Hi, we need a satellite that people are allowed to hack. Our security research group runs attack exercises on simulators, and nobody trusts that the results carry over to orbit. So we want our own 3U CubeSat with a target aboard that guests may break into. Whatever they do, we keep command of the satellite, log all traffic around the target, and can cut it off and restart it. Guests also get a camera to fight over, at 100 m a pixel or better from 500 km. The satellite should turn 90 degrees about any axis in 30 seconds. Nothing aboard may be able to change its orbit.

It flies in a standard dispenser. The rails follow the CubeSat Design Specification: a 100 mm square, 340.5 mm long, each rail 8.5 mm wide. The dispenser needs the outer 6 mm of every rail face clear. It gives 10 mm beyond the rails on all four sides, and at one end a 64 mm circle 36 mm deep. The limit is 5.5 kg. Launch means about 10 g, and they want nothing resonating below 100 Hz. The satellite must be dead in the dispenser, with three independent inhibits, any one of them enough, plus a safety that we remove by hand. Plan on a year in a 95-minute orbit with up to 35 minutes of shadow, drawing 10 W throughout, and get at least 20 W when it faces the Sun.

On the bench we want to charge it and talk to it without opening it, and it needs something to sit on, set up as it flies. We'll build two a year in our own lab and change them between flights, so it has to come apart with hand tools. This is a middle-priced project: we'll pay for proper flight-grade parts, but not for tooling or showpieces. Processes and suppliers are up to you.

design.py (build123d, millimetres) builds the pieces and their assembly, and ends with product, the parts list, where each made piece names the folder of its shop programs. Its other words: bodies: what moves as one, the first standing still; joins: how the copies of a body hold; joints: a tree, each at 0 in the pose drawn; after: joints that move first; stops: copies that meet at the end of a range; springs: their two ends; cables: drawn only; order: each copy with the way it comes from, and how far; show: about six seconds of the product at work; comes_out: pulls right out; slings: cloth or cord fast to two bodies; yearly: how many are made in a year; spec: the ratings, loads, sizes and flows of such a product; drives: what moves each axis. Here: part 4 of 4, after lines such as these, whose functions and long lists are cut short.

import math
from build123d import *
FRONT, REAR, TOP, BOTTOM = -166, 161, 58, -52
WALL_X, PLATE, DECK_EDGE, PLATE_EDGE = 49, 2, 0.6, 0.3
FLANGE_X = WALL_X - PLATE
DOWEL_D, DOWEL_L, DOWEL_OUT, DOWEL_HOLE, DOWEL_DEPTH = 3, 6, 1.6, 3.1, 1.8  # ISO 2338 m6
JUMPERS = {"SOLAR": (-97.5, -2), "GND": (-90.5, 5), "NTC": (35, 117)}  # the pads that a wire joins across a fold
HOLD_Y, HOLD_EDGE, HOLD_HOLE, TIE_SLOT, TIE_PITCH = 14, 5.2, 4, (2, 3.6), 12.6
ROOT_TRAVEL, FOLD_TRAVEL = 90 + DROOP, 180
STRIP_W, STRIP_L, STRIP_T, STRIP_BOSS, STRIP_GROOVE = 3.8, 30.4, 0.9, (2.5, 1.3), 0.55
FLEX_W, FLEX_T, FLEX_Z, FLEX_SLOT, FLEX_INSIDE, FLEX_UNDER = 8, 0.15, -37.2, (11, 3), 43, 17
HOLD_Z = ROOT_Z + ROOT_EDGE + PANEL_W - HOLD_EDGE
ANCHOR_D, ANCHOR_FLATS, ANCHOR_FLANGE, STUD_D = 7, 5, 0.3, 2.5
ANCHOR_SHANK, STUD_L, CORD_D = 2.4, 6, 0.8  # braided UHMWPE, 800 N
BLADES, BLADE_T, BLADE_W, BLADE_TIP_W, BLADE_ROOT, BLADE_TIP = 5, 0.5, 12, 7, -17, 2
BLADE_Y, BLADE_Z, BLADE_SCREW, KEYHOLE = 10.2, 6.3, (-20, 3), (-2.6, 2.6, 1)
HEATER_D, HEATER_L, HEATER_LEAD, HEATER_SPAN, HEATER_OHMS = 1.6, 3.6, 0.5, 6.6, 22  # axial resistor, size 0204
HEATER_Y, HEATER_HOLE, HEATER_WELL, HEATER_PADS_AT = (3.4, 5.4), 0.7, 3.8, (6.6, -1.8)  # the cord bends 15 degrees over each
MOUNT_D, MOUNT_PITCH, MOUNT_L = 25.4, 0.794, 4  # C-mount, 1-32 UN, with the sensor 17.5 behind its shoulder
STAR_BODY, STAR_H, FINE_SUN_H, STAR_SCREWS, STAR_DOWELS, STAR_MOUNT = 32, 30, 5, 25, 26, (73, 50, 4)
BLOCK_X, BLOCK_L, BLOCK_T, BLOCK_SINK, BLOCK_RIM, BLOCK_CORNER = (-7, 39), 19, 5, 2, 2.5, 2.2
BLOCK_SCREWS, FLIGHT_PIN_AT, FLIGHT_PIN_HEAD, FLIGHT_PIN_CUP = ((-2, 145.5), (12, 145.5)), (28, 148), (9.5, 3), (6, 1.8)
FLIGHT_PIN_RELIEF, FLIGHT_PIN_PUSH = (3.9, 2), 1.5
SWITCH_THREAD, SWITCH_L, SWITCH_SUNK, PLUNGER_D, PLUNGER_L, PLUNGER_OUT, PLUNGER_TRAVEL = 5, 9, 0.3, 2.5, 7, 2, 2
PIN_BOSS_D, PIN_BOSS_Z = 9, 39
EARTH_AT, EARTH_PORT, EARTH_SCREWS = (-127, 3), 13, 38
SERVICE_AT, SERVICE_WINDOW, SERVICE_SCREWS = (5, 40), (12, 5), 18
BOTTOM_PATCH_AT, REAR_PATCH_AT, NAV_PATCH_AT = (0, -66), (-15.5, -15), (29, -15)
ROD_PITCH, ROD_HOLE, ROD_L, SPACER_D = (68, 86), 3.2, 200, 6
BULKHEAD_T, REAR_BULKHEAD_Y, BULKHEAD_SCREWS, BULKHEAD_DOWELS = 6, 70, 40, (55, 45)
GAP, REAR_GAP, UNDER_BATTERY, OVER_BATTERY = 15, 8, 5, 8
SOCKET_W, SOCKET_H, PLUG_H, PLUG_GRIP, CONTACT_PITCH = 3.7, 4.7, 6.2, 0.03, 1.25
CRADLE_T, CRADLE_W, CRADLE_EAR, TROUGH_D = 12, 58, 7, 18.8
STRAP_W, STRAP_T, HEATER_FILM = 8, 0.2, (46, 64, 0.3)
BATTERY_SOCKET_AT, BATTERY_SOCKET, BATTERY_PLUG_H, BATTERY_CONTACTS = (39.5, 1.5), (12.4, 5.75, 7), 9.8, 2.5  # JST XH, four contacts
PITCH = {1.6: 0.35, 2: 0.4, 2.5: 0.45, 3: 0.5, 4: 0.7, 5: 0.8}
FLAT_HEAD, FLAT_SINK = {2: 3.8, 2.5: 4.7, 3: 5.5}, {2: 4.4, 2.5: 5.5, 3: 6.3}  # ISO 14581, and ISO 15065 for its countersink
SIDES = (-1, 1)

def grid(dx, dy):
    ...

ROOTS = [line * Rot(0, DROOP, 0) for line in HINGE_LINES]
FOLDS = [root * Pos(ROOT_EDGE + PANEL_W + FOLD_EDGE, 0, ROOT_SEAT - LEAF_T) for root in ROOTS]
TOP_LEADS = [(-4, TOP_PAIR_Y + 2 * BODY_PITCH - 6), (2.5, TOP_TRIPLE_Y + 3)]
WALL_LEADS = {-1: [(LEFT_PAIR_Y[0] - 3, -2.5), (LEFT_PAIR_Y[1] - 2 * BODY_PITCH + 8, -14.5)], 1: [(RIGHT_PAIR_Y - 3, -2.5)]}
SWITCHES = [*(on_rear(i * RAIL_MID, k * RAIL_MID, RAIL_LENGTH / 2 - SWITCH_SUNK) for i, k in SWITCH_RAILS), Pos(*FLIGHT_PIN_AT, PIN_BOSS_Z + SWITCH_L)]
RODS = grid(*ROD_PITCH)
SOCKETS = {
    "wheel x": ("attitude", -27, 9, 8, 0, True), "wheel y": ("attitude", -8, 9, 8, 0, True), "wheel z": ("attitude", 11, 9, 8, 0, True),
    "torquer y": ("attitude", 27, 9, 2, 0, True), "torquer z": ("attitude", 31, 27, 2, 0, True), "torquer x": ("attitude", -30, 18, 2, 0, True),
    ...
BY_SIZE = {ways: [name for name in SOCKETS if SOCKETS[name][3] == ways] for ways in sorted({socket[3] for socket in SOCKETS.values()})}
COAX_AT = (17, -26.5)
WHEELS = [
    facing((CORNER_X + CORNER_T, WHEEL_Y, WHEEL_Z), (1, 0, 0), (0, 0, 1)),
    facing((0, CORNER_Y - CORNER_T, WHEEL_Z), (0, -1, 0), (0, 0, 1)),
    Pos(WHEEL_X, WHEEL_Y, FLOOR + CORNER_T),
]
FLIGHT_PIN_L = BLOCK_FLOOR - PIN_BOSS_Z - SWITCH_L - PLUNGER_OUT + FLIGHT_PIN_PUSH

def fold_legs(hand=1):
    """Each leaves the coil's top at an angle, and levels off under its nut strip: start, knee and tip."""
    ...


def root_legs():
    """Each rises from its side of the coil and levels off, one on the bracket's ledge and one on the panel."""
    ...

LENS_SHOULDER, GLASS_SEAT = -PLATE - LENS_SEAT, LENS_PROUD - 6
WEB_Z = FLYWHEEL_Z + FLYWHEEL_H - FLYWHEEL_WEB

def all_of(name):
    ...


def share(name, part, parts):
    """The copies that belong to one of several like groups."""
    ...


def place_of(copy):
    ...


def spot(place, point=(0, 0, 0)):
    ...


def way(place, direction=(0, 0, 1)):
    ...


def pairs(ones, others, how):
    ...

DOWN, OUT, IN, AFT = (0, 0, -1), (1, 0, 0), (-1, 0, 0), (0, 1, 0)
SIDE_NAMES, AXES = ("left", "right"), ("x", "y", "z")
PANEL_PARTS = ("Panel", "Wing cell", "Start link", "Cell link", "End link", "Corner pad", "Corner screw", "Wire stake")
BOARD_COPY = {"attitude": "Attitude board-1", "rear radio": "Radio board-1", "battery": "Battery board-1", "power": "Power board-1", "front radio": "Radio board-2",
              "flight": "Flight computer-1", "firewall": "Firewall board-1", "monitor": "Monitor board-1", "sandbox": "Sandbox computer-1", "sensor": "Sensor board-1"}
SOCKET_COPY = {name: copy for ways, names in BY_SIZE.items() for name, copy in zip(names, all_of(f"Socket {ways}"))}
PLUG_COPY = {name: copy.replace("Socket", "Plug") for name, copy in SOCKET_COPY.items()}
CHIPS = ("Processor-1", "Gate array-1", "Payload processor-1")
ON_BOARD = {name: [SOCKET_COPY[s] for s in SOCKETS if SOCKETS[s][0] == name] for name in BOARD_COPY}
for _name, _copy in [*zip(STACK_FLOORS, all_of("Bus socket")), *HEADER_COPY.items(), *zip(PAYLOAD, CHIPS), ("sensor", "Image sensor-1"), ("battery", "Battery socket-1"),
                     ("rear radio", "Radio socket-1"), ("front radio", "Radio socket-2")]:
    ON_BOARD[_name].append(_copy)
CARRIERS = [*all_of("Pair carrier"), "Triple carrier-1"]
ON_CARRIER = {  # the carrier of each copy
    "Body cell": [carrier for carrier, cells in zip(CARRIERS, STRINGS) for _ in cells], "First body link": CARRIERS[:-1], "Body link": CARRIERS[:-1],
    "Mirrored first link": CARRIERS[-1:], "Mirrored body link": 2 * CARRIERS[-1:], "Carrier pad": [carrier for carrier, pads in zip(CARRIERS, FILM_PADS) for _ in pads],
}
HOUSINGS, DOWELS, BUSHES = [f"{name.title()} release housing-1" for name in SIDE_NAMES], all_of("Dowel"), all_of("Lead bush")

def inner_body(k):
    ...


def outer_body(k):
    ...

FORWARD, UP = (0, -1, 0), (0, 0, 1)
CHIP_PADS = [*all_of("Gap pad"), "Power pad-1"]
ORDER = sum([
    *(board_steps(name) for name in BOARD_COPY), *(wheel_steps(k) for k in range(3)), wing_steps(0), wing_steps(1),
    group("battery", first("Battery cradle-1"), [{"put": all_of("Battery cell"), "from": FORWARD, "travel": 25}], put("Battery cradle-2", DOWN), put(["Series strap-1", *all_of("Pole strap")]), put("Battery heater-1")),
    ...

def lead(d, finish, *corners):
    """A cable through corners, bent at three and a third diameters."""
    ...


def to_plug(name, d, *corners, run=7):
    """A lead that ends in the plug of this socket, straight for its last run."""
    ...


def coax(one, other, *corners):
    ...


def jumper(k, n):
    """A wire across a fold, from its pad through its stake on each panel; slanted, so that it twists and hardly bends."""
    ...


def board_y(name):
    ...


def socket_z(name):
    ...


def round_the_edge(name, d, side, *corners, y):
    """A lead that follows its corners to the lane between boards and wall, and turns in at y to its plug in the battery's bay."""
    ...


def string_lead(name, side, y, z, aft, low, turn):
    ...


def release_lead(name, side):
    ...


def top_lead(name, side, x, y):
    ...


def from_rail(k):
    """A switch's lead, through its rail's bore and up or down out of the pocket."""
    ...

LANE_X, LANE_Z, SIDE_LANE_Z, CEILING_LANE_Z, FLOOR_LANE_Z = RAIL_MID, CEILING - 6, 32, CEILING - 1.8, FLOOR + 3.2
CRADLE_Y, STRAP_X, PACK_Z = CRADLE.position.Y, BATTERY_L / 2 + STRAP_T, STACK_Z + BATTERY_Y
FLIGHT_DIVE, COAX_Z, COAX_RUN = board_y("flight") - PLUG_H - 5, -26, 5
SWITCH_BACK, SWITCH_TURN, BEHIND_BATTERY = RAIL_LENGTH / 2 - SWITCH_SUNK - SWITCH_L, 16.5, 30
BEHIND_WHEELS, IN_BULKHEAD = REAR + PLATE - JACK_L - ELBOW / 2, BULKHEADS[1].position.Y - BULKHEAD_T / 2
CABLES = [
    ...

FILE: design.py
    *(to_plug(f"{name} switch", 1, *((side * x, y, z) for x, y, z in [*from_rail(-1), (LANE_X, SWITCH_TURN, -SIDE_LANE_Z), (38, SWITCH_TURN, -SIDE_LANE_Z)]), run=4.5) for name, side in zip(SIDE_NAMES, SIDES)),
    *(round_the_edge(name, 1, side, *start, (LANE_X, BEHIND_BATTERY, SIDE_LANE_Z), (LANE_X, BEHIND_BATTERY, socket_z(name)), y=SWITCH_TURN) for name, side, start in (
        ("upper switch", -1, from_rail(1)), ("pin switch", 1, [(*FLIGHT_PIN_AT, PIN_BOSS_Z), (*FLIGHT_PIN_AT, SIDE_LANE_Z), (LANE_X, FLIGHT_PIN_AT[1], SIDE_LANE_Z)]))),
    top_lead("top pair", -1, *TOP_LEADS[0]), top_lead("top triple", 1, *TOP_LEADS[1]),
    string_lead("front left cells", -1, *WALL_LEADS[-1][0], 0, -20, 8), string_lead("rear left cells", -1, *WALL_LEADS[-1][1], 12, -26.5, 12), string_lead("right cells", 1, *WALL_LEADS[1][0], 0, -20, 8),
    *(to_plug(f"{name} wing", 1, (side * FLEX_INSIDE, HOLD_Y, FLEX_Z + 0.5), (side * 38.8, HOLD_Y, FLEX_Z + 0.5), (side * 38.8, HOLD_Y, socket_z(f"{name} wing"))) for name, side in zip(SIDE_NAMES, SIDES)),
    *(release_lead(f"{name} release", side) for name, side in zip(SIDE_NAMES, SIDES)),
    *(lead(1.4, finish, (STRAP_X, CRADLE_Y, PACK_Z + 7 * k), *((BATTERY_SOCKET_AT[0], y, PACK_Z + k * BATTERY_CONTACTS) for y in (CRADLE_Y, board_y("battery") - BATTERY_PLUG_H))) for finish, k in (("red plastic", 1), ("black plastic", -1))),
    to_plug("heater", 1, *((x, y, PACK_Z) for x, y in ((-HEATER_FILM[0] / 2, CRADLE_Y + CRADLE_T + 0.6), (-33.5, CRADLE_Y + CRADLE_T + 0.6), (-33.5, 15))), run=6),
    lead(0.8, "white plastic", *((x, y, PACK_Z + 3 * CONTACT_PITCH) for x, y in ((-STRAP_X, CRADLE_Y), (SOCKETS["heater"][1], CRADLE_Y), (SOCKETS["heater"][1], board_y("battery") - PLUG_H)))),  # the pack's middle tap
    coax("Radio plug-2", "Antenna plug-1", (COAX_AT[0], board_y("front radio") - 2.5, FLOOR_LANE_Z)),
    coax("Radio plug-1", "Antenna plug-2", (LANE_X, board_y("rear radio") - 6, COAX_Z), (LANE_X, BEHIND_WHEELS, COAX_Z)),
    coax("Antenna plug-3", "Antenna plug-4", (NAV_PATCH_AT[0], 152, 8), (22, 133, 8), (22, 130, LANE_Z), (22, 92, LANE_Z), (7, 80, LANE_Z), (7, -119.5, LANE_Z), (28, -119.5, 36), (28, -119.5, -30)),
    *(jumper(k, n) for k in range(2) for n in range(len(JUMPERS))),
    *(lead(CORD_D, "white plastic", *((side * (FLANGE_X - BLADE_Z), HOLD_Y, HOLD_Z - y) for y in (BLADE_Y + BLADES * BLADE_T, HEATER_Y[1] + HEATER_D))) for side in SIDES),
]


def made(name, material, finish, **more):
    return {name: {"folder": name.lower().replace(" ", "_"), "material": material, "finish": finish, **more}}


def bought(name, sold_as, material, finish, grams, **more):
    return {name: {"bought": sold_as, "material": material, "finish": finish, "grams": grams, **more}}


def standard(name, sold_as):
    return {name: {"bought": sold_as, "finish": "stainless steel"}}


def thread(size, start, end, male=False, at=(0, 0)):
    return {"male": male, "d": size, "pitch": PITCH.get(size, MOUNT_PITCH), "from": [*at, start], "to": [*at, end]}

def screws(sold_as, size, length, *names, start=0):
    entry = {"bought": f"{sold_as} M{size}x{length}, A2", "material": "stainless steel", "finish": "stainless steel", "threads": [thread(size, -start, -length, True)]}
    return {name: entry for name in names}


def flat_screws(size, length, *names):
    return screws("countersunk screw ISO 14581", size, length, *names, start=(FLAT_SINK[size] - size) / 2)


ALLOY, STRONG_ALLOY, STAINLESS = "aluminium 6061-T6", "aluminium 7075-T6", "stainless steel 303"
DARK, BLACK, BARE, STEEL, SILVER = "#2e4756 anodised aluminium", "#1c2a33 anodised aluminium", "aluminium", "stainless steel", "#e6e9ec paint"
AMBER, GREEN = "#f2a81d plastic", "#1d5c3a plastic"
MOTOR, LENS, SWITCH = "frameless brushless outer-rotor motor 29 x 6 with a timing flat in its bore, 7.2 V, 4 mN m", "C-mount lens 35 mm f/2, ruggedised, 59 mm long", "miniature plunger switch M5, change-over, 30 V 0.1 A"
STAR_CAMERA, FINE_SUN = "star camera with baffle, 5 V 1 W", "digital fine Sun sensor, 120 degree field, 3.3 V 0.05 W"
RADIO_AERIAL, NAV_AERIAL = "ceramic patch antenna 38 x 38 on a ground plate with MMCX jack, 915 MHz", "ceramic patch antenna 25 x 25 on a ground plate with MMCX jack, 1575 MHz"
LINK = "silver-plated Kovar cell interconnect, foil 0.025 with strain relief,"
LOOPED_LINK = f"{LINK} with raised loops and bypass diode"
CASE_THREADS = [thread(2.5, 0, -FINE_SUN_H, at=tuple(p.position)[:2]) for p in grid(STAR_SCREWS, STAR_SCREWS)]
WHEEL_SPEED, WHEEL_RATED, WHEEL_PEAK = 7000 * 6, 0.002, 0.004
STOWED = {f"{name} root": ROOT_TRAVEL for name in SIDE_NAMES}
FOLDED = {f"{name} fold": FOLD_TRAVEL for name in SIDE_NAMES}

product = {
    "name": "3U CubeSat",
    "yearly": 2,
    "pieces": {
        **made("Stand", ALLOY, "#0d55c8 anodised aluminium"),
        **made("Bottom deck", ALLOY, DARK), **made("Top deck", ALLOY, DARK, threads=[thread(SWITCH_THREAD, TOP - BLOCK_T, PIN_BOSS_Z, at=FLIGHT_PIN_AT)]),
        **made("Left wall", ALLOY, DARK), **made("Right wall", ALLOY, DARK), **made("Front plate", ALLOY, DARK), **made("Rear plate", ALLOY, DARK),
        **made("Rear bulkhead", ALLOY, BARE, threads=[thread(3, 0, BULKHEAD_T, at=tuple(p.position)[:2]) for p in RODS]), **made("Front bulkhead", ALLOY, BARE), **made("Heat frame", ALLOY, BARE), **made("Battery cradle", ALLOY, BLACK),
        **made("Service block", "acetal (POM)", "#cfc6a0 plastic"),  # PEEK
        **made("Flight pin", STAINLESS, STEEL, threads=[thread(SWITCH_THREAD, -FLIGHT_PIN_RELIEF[1], -FLIGHT_PIN_L, True)]), **made("Sun hood", ALLOY, BLACK),
        **made("Panel", "FR4", "#39464f plastic"), **made("Cord anchor", STAINLESS, STEEL, threads=[thread(STUD_D, STRIP_T, -ANCHOR_SHANK)]),
        **made("Corner pad", STAINLESS, STEEL), **made("Anchor collar", "phenolic laminate", "#b9b48a plastic"),
        **made("Root bracket", STRONG_ALLOY, BLACK), **made("Root leaf", STRONG_ALLOY, DARK), **made("Eye leaf", STRONG_ALLOY, DARK), **made("Fork leaf", STRONG_ALLOY, DARK),
        **made("Root nut strip", STAINLESS, STEEL), **made("Inner nut strip", STAINLESS, STEEL), **made("Outer nut strip", STAINLESS, STEEL),
        **made("Hinge pin", "stainless steel 420", STEEL), **made("Fold pin", "stainless steel 420", STEEL),
        **made("Root spring", "stainless spring steel 301", STEEL, flexible=True),
        **made("Fold spring", "spring steel", "nickel steel", flexible=True), **made("Mirrored fold spring", "spring steel", "nickel steel", flexible=True),  # music wire ASTM A228, 2400 MPa
        **made("Pair carrier", "PET", AMBER), **made("Triple carrier", "PET", AMBER),
        **made("Left release housing", ALLOY, BARE), **made("Right release housing", ALLOY, BARE),
        **made("Cord guide", "brass C360", "brass"), **made("Release board", "FR4", GREEN), **made("Flex clamp", "FR4", GREEN), **made("Tension blade", "stainless spring steel 301", STEEL),
        **made("Lens collar", ALLOY, BLACK), **made("Collar ring", ALLOY, DARK), **made("Camera housing", ALLOY, BLACK), **made("Focus shim", "PET", "black plastic"),
        **{name: entry for board in ("Sensor board", "Attitude board", "Radio board", "Battery board", "Power board", "Flight computer", "Firewall board", "Monitor board", "Sandbox computer", "Hall board")
           for name, entry in made(board, "FR4", GREEN).items()},
        **made("Wheel bracket", ALLOY, BARE), **made("Wheel housing", ALLOY, BARE), **made("Wheel cover", ALLOY, BARE), **made("Flywheel", "stainless steel 430", STEEL), **made("Wheel shaft", STAINLESS, STEEL),
        **made("Torquer holder", ALLOY, BARE), **made("Star camera mount", ALLOY, BARE),
        **bought("Wing cell", "triple-junction solar cell with cover glass 69 x 39, cropped, 2.4 V 1 W", "glass", "#0b0d12 paint", 2.8),
        **bought("Body cell", "triple-junction solar cell with cover glass 69 x 39, 2.4 V 1 W", "glass", "#1e0d14 paint", 2.9),
        **bought("Start link", f"{LINK} with bus pads", "steel", SILVER, 0.2), **bought("Cell link", f"{LINK} with bypass diode", "steel", SILVER, 0.15),
        **bought("End link", f"{LINK} with bypass diode and bus pads", "steel", SILVER, 0.3), **bought("Carrier pad", "gold-plated Kovar solder pad 3 x 3", "steel", "brass", 0.015),
        **bought("Body link", f"{LOOPED_LINK}, for a gap of 6.7", "steel", SILVER, 0.08), **bought("Mirrored body link", f"{LOOPED_LINK}, for a gap of 6.7, left hand", "steel", SILVER, 0.08),
        **bought("First body link", f"{LOOPED_LINK}, with end tabs", "steel", SILVER, 0.07), **bought("Mirrored first link", f"{LOOPED_LINK}, with end tabs, left hand", "steel", SILVER, 0.07),
        **bought("Snubber", "silicone bumper 3 x 2, low outgassing, 70 Shore A", "silicone", "#2b3238 rubber", 0.02),
        **bought("Spring sleeve", "PTFE tube 3 x 1.6, cut to 27.6", "PTFE", "white plastic", 0.3),
        **bought("Thrust washer", "carbon-filled PTFE washer 2.6 x 1.6 x 0.5", "PTFE", "black plastic", 0.004),
        **bought("Cord stud", "swage stud terminal M2.5 for 0.8 mm cord", "stainless steel", STEEL, 0.2, threads=[thread(STUD_D, 0, 1.2 - STUD_L, True)]),
        **bought("Root flex", "polyimide flat flexible cable 8 x 0.15, 2 A", "PET", AMBER, 0.1, flexible=True),
        **bought("Lens barrel", LENS, "aluminium", BLACK, 185, threads=[thread(MOUNT_D, LENS_SHOULDER, LENS_SHOULDER - MOUNT_L, True)]), **bought("Lens glass", LENS, "glass", "#7d2aa8 paint", 15),
        "Lens O-ring": {"bought": "ORING 41x1.5", "material": "rubber FKM", "finish": "black rubber"},
        **bought("Image sensor", "CMOS image sensor MT9V034, 752 x 480, global shutter, 48-CLCC", "ceramic", "black plastic", 1),
        **bought("Processor", "microcontroller STM32F405RGT6", "epoxy", "black plastic", 0.4), **bought("Gate array", "programmable logic EPM1270T144", "epoxy", "black plastic", 1.3),
        **bought("Payload processor", "microcontroller STM32H743VIT6", "epoxy", "black plastic", 0.7),
        **bought("Power pad", "self-adhesive silicone thermal gap pad 12 x 12 x 2.5", "silicone", "#d98f9b rubber", 1),
        **bought("Gap pad", "self-adhesive silicone thermal gap pad 10 x 10 x 1", "silicone", "#d98f9b rubber", 0.3),
        **bought("Wall pad", "self-adhesive silicone thermal gap pad 12 x 36 x 1", "silicone", "#d98f9b rubber", 1.2),
        **bought("Bus socket", "surface-mount stacking socket 2 x 10, 2.54 mm, 3 A a pin", "PBT", "black plastic", 2),
        **bought("Bus header", "surface-mount stacking header 2 x 10 for 15 mm, 3 A a pin", "PBT", "black plastic", 2.5),
        **bought("Bus riser", "surface-mount stacking header 2 x 10 for 37 mm, 3 A a pin", "PBT", "black plastic", 7),
        **{name: entry for ways in BY_SIZE for name, entry in (
            *bought(f"Socket {ways}", f"Molex PicoBlade 53398 header, {ways} contacts, 1 A", "PA6", "#e8e2cf plastic", round(0.1 + 0.025 * ways, 2)).items(),
            *bought(f"Plug {ways}", f"Molex PicoBlade 51021 keyed plug, {ways} contacts, 1 A", "PA6", "white plastic", round(0.025 * ways, 2)).items())},
        **bought("Battery socket", "JST XH header B4B-XH-A, 3 A a contact, two for each pole", "PA6", "#e8e2cf plastic", 0.5), **bought("Battery plug", "JST XH keyed plug XHP-4, 3 A a contact, two for each pole", "PA6", "white plastic", 0.4),
        "Battery cell": {"bought": "CELL 18650", "material": "steel DC01", "finish": "nickel steel", "grams": 47},
        **bought("Series strap", "nickel-plated steel battery strap 8 x 0.2 for four cells", "steel DC01", "nickel steel", 0.9), **bought("Pole strap", "nickel-plated steel battery strap 8 x 0.2 for two cells", "steel DC01", "nickel steel", 0.4),
        **bought("Release heater", f"axial film resistor 0204, {HEATER_OHMS} ohm, pulsed at 7.2 V 2.4 W for 10 s", "ceramic", "#6f93b0 paint", 0.04),
        **bought("Wire stake", "strain relief bead of silicone staking compound", "silicone", "#b9bec2 rubber", 0.01),
        **bought("Battery heater", "polyimide film heater 7.2 V 3 W with three thermistors, thermostat and thermal fuse", "PET", AMBER, 2),
        **bought("Wheel stator", MOTOR, "steel", "copper", 10), **bought("Wheel rotor", MOTOR, "steel", "nickel", 9),
        **standard("Bearing outer ring", "BEARING 683"), **standard("Bearing inner ring", "BEARING 683"),
        **bought("Wave washer", "wave spring washer for bearing 683, 6.8 x 5.8, 4 N", "spring steel", STEEL, 0.02),
        **bought("Torque rod", "magnetic torque rod 9 x 62, 0.2 A m2, 7.2 V 0.15 A", "steel", "copper", 28),
        **bought("Star camera", STAR_CAMERA, "aluminium", BLACK, 110, threads=CASE_THREADS), **bought("Star camera glass", STAR_CAMERA, "glass", "#6f93b0 paint", 1),
        **bought("Fine Sun sensor", FINE_SUN, "aluminium", BARE, 12, threads=CASE_THREADS), **bought("Fine Sun sensor glass", FINE_SUN, "glass", "#6f93b0 paint", 0.5),
        **bought("Sun sensor", "quadrant photodiode Sun sensor in a 5.6 mm can, 3.3 V", "steel", "#15181c paint", 0.5),
        **bought("Earth sensor", "infrared Earth horizon sensor, 3.3 V 0.1 W", "aluminium", BARE, 28, threads=[thread(3, 0, 6, at=(0, k * EARTH_SCREWS / 2)) for k in SIDES]),
        **bought("Inertial sensor", "inertial measurement unit with magnetometer 24 x 24 x 10, 3.3 V", "aluminium", BLACK, 10),
        **bought("Navigation receiver", "satellite navigation receiver module with MMCX jack, 5 V 1 W", "FR4", "nickel", 31),
        **bought("Radio antenna", RADIO_AERIAL, "ceramic", "#d9d2bd plastic", 42), **bought("Radio antenna jack", RADIO_AERIAL, "brass", "brass", 0.2),
        **bought("Navigation antenna", NAV_AERIAL, "ceramic", "#d9d2bd plastic", 20), **bought("Navigation antenna jack", NAV_AERIAL, "brass", "brass", 0.2),
        **bought("Antenna plug", "MMCX right-angle plug for 1.13 mm coaxial cable, 50 ohm", "brass", "brass", 0.4),
        **bought("Radio socket", "Hirose U.FL-R-SMT-1 coaxial socket, 50 ohm", "brass", "brass", 0.02), **bought("Radio plug", "Hirose U.FL-LP-066 coaxial plug, 50 ohm", "brass", "brass", 0.06),
        **bought("Service connector", "nano-D service connector, 9 contacts", "aluminium", "nickel", 2, threads=[thread(2, 0, -5, at=(k * SERVICE_SCREWS / 2, 0)) for k in SIDES]),
        **bought("Switch body", SWITCH, "stainless steel", STEEL, 1, threads=[thread(SWITCH_THREAD, 0, -SWITCH_L, True)]), **bought("Switch plunger", SWITCH, "stainless steel", STEEL, 0.3),
        **bought("Lead bush", "silicone grommet sleeve 4 x 3", "silicone", "white rubber", 0.02),
        **bought("Harness clip", "screw-on cable lacing mount M2", "PA6", "#cfc6a0 plastic", 0.2, threads=[thread(2, 0, 5)]),
        **bought("Large insert", "knurled flush press-in threaded bush M3", "brass", "brass", 0.1, threads=[thread(3, 0, PLATE)]),
        **bought("Small insert", "knurled flush press-in threaded bush M2", "brass", "brass", 0.1, threads=[thread(2, 0, PLATE)]),
        **{name: entry for high in (GAP, REAR_GAP, UNDER_BATTERY) for name, entry in bought(f"Spacer {high}", f"aluminium round spacer M3 x {high}, plain, outside 6", "aluminium", BARE, round(0.055 * high, 2)).items()},
        **bought("Retaining ring", "retaining ring DIN 6799 size 1.2", "spring steel", STEEL, 0.01, flexible=True),
        # Every screw, plain nut, threaded switch and cord stud is set with low-strength thread locker against the launch's shaking; it has no join of its own
        **flat_screws(2, 6, "Wall screw", "Fitting screw"), **flat_screws(2.5, 8, "End screw", "Deck screw", "Star camera screw"),
        **flat_screws(2.5, 6, "Hood screw", "Port screw", "Bracket foot screw"), **flat_screws(3, 6, "Unit screw"),
        **screws("button head screw", 2, 8, "Block screw", "Blade screw"), **screws("button head screw", 2, 6, "Bracket screw", "Clamp screw"),
        **screws("wafer head screw", 1.6, 2, "Corner screw"), **screws("precision pan head screw JCIS 10-70", 1.6, 3, "Inner leaf screw", "Outer leaf screw"),
        **standard("Antenna screw", "ISO4762 M2x4"), **standard("Inertial sensor screw", "ISO4762 M2x6"), **standard("Sensor screw", "ISO4762 M2x6"), **standard("Ring screw", "ISO4762 M2x25"),
        **standard("Receiver screw", "ISO4762 M2.5x6"), **standard("Cover screw", "ISO4762 M2.5x8"), **standard("Camera screw", "ISO4762 M2.5x12"), **standard("Wheel screw", "ISO4762 M2.5x20"),
        **standard("Hood nut", "ISO4032 M2.5"), **standard("Rod nut", "ISO10511 M3"), **standard("Tie rod", f"ROD M3x{ROD_L}"),
        **standard("Slot screw", "ISO4762 M2.5x8"), **standard("Slot washer", "ISO7089 M2.5"), **standard("Dowel", f"ISO2338 {DOWEL_D}x{DOWEL_L}"),
    },
    "bodies": {
        "bus": ["Bottom deck-1"],
        **{f"{name} inner": inner_body(k) for k, name in enumerate(SIDE_NAMES)}, **{f"{name} outer": outer_body(k) for k, name in enumerate(SIDE_NAMES)},
        **{f"rotor {axis}": [f"Flywheel-{k + 1}", f"Wheel shaft-{k + 1}", f"Wheel rotor-{k + 1}", *share("Bearing inner ring", k, 3)] for k, axis in enumerate(AXES)},
        **{f"plunger {k}": [f"Switch plunger-{k}"] for k in (1, 2, 3, 4)}, "flight pin": ["Flight pin-1"],
    },
    "joins": [
        ["Bottom deck-1", "Stand-1", "rests"],
        # All links are also welded to their cells' contacts; of a body link only the tabs are bonded, and the loops stand free
        *pairs(all_of("Wing cell"), all_of("Panel"), "glue"), *(join for name in PANEL_PARTS[2:5] for join in pairs(all_of(name), all_of("Panel"), "solder")),
        *(join for name in ("Corner pad", "Wire stake") for join in pairs(all_of(name), all_of("Panel"), "glue")),
        *(join for name in ("Cord anchor", "Anchor collar", "Fork leaf") for join in pairs(all_of(name), all_of("Panel")[1::2], "glue")),
        *pairs(all_of("Snubber"), all_of("Panel")[::2], "glue"), *pairs(all_of("Eye leaf"), all_of("Panel")[::2], "glue"),  # the fold leaves are bonded as well as screwed, with the wing flat, so that the stop cannot slip
        *pairs(all_of("Root flex"), all_of("Panel")[::2], "solder"), *pairs(all_of("Root flex"), all_of("Flex clamp"), "glue"),
        *(join for name, under in ON_CARRIER.items() for join in pairs(all_of(name), under, "glue")),
        *pairs(CARRIERS, ["Top deck-1", "Left wall-1", "Left wall-1", "Right wall-1", "Top deck-1"], "glue"),
        *pairs(all_of("Large insert") + all_of("Small insert"), ["Front plate-1"], "press"),
        *pairs(DOWELS, [*["Rear bulkhead-1"] * 4, *["Front bulkhead-1"] * 4, *["Star camera mount-1"] * 2, *["Bottom deck-1"] * 2], "press"),
        *pairs(BUSHES, [*["Left wall-1"] * 3, *["Right wall-1"] * 2, *["Top deck-1"] * 2], "glue"),
        *pairs(all_of("Sun sensor"), [*all_of("Sun hood"), "Rear plate-1", "Bottom deck-1", "Top deck-1"], "glue"),
        *pairs(all_of("Cord guide"), HOUSINGS, "press"), *pairs(all_of("Release board"), HOUSINGS, "glue"),
        *pairs(all_of("Release heater"), all_of("Release board"), "solder"),
        *(join for name, copies in ON_BOARD.items() for join in pairs(copies, [BOARD_COPY[name]], "solder")),
        *([PLUG_COPY[name], SOCKET_COPY[name], "press"] for name in SOCKETS), ["Battery plug-1", "Battery socket-1", "press"],  # a friction lock that a hand undoes
        *(join for name in ("Radio antenna", "Navigation antenna") for join in pairs(all_of(f"{name} jack"), all_of(name), "solder")),  # to the ground plate, by the antenna's maker
        *pairs(all_of("Antenna plug"), [*all_of("Radio antenna jack"), "Navigation antenna jack-1", "Navigation receiver-1"], "press"), *pairs(all_of("Radio plug"), all_of("Radio socket"), "press"),  # the same
        *pairs(all_of("Battery cell"), ["Battery cradle-1"], "glue"), ["Battery heater-1", "Battery cradle-1", "glue"],
        *pairs(all_of("Battery cell"), ["Series strap-1"], "weld"), *pairs(all_of("Battery cell"), all_of("Pole strap"), "weld"),
        *pairs(all_of("Hall board"), all_of("Wheel housing"), "glue"), *pairs(all_of("Wheel stator"), all_of("Wheel housing"), "glue"),
        *pairs(all_of("Wheel rotor"), all_of("Flywheel"), "glue"), *pairs(all_of("Wheel shaft"), all_of("Flywheel"), "press"),
        *pairs(all_of("Bearing inner ring"), all_of("Wheel shaft"), "press"), *pairs(all_of("Bearing outer ring")[::2], all_of("Wheel housing"), "glue"),
        *pairs(all_of("Bearing outer ring")[1::2], all_of("Wheel cover"), "glue"), *pairs(all_of("Torque rod"), all_of("Torquer holder"), "glue"),
        *pairs(CHIP_PADS, [*CHIPS, "Power board-1"], "glue"), *pairs(all_of("Wall pad"), all_of("Heat frame"), "glue"),
    ],
    "joints": [
        *({"name": f"{name} root", "type": "hinge", "on": "bus", "moves": f"{name} inner", "at": spot(ROOTS[k]), "axis": way(ROOTS[k], FORWARD), "range": [0, ROOT_TRAVEL]} for k, name in enumerate(SIDE_NAMES)),
        # In orbit root and fold open together; on the stand the outer panel would meet the floor, so the root moves first
        *({"name": f"{name} fold", "type": "hinge", "on": f"{name} inner", "moves": f"{name} outer", "at": spot(FOLDS[k]), "axis": way(FOLDS[k], AFT), "range": [0, FOLD_TRAVEL],
           "after": {f"{name} root": ROOT_TRAVEL}} for k, name in enumerate(SIDE_NAMES)),
        *({"name": f"wheel {axis}", "type": "hinge", "on": "bus", "moves": f"rotor {axis}", "at": spot(WHEELS[k], (0, 0, WEB_Z)), "axis": way(WHEELS[k])} for k, axis in enumerate(AXES)),
        *({"name": f"deployment switch {k}", "type": "slide", "on": "bus", "moves": f"plunger {k}", "at": spot(SWITCHES[k - 1]), "axis": FORWARD, "range": [0, PLUNGER_TRAVEL]} for k in (1, 2, 3)),
        {"name": "flight pin", "type": "screw", "on": "bus", "moves": "flight pin", "at": spot(place_of("Flight pin-1")), "axis": [0, 0, 1], "pitch": PITCH[SWITCH_THREAD],
         "range": [0, 360 * FLIGHT_PIN_L / PITCH[SWITCH_THREAD]], "comes_out": True},
        {"name": "flight switch", "type": "slide", "on": "bus", "moves": "plunger 4", "at": spot(SWITCHES[3]), "axis": [0, 0, 1], "range": [0, FLIGHT_PIN_PUSH], "after": {"flight pin": 1080}},
    ],
    "stops": [stop for k, name in enumerate(SIDE_NAMES) for stop in (
        {"joint": f"{name} root", "at": 0, "between": [f"Root leaf-{2 * k + 1}", "Bottom deck-1"]},
        {"joint": f"{name} root", "at": ROOT_TRAVEL, "between": [f"Panel-{2 * k + 1}", f"Cord guide-{k + 1}"]},
        {"joint": f"{name} fold", "at": 0, "between": [f"Fork leaf-{2 * k + 1}", f"Panel-{2 * k + 1}"]},
        {"joint": f"{name} fold", "at": FOLD_TRAVEL, "between": [f"Anchor collar-{k + 1}", f"Panel-{2 * k + 1}"]})],
    "springs": [
        {"copy": copy, "from": [bodies[0], spot(place_of(copy), legs[0][-1])], "to": [bodies[1], spot(place_of(copy), legs[1][-1])]}
        for k, name in enumerate(SIDE_NAMES)
        for kind, legs, bodies in (("Root spring", root_legs(), ("bus", f"{name} inner")), ("Fold spring", fold_legs(), (f"{name} inner", f"{name} outer")),
                                   ("Mirrored fold spring", fold_legs(-1), (f"{name} inner", f"{name} outer")))
        for copy in share(kind, k, 2)],
    "slings": [[f"Root flex-{k + 1}", "bus", f"{name} inner"] for k, name in enumerate(SIDE_NAMES)],  # a flat cable that bends at the hinge and bears no load
    "drives": [{"joint": f"wheel {axis}", "by": [f"Wheel stator-{k + 1}", f"Wheel rotor-{k + 1}"], "rated": WHEEL_RATED, "peak": WHEEL_PEAK, "speed": WHEEL_SPEED, "brake": False} for k, axis in enumerate(AXES)],
    "cables": CABLES,
    "order": ORDER,
    "show": [
        {"move": STOWED, "seconds": 0.9}, {"move": FOLDED, "seconds": 1.1},
        {"move": dict.fromkeys(FOLDED, 0), "seconds": 1.3}, {"move": dict.fromkeys(STOWED, 0), "seconds": 0.9},
        {"move": {f"wheel {axis}": 1440 for axis in AXES}, "seconds": 1.8, "steady": True},
    ],
    "spec": {
        "grams": 5000 + 1400,
        "volts": 7.2, "hot": {"Battery heater-1": 35, **dict.fromkeys(all_of("Release heater"), 200)},
        "loads": [{"joint": f"{name} {hinge}", "newton_metres": 2.6} for name in SIDE_NAMES for hinge in ("root", "fold")],  # as a wing springs open against its stops, with 2 % of damping
    },
}
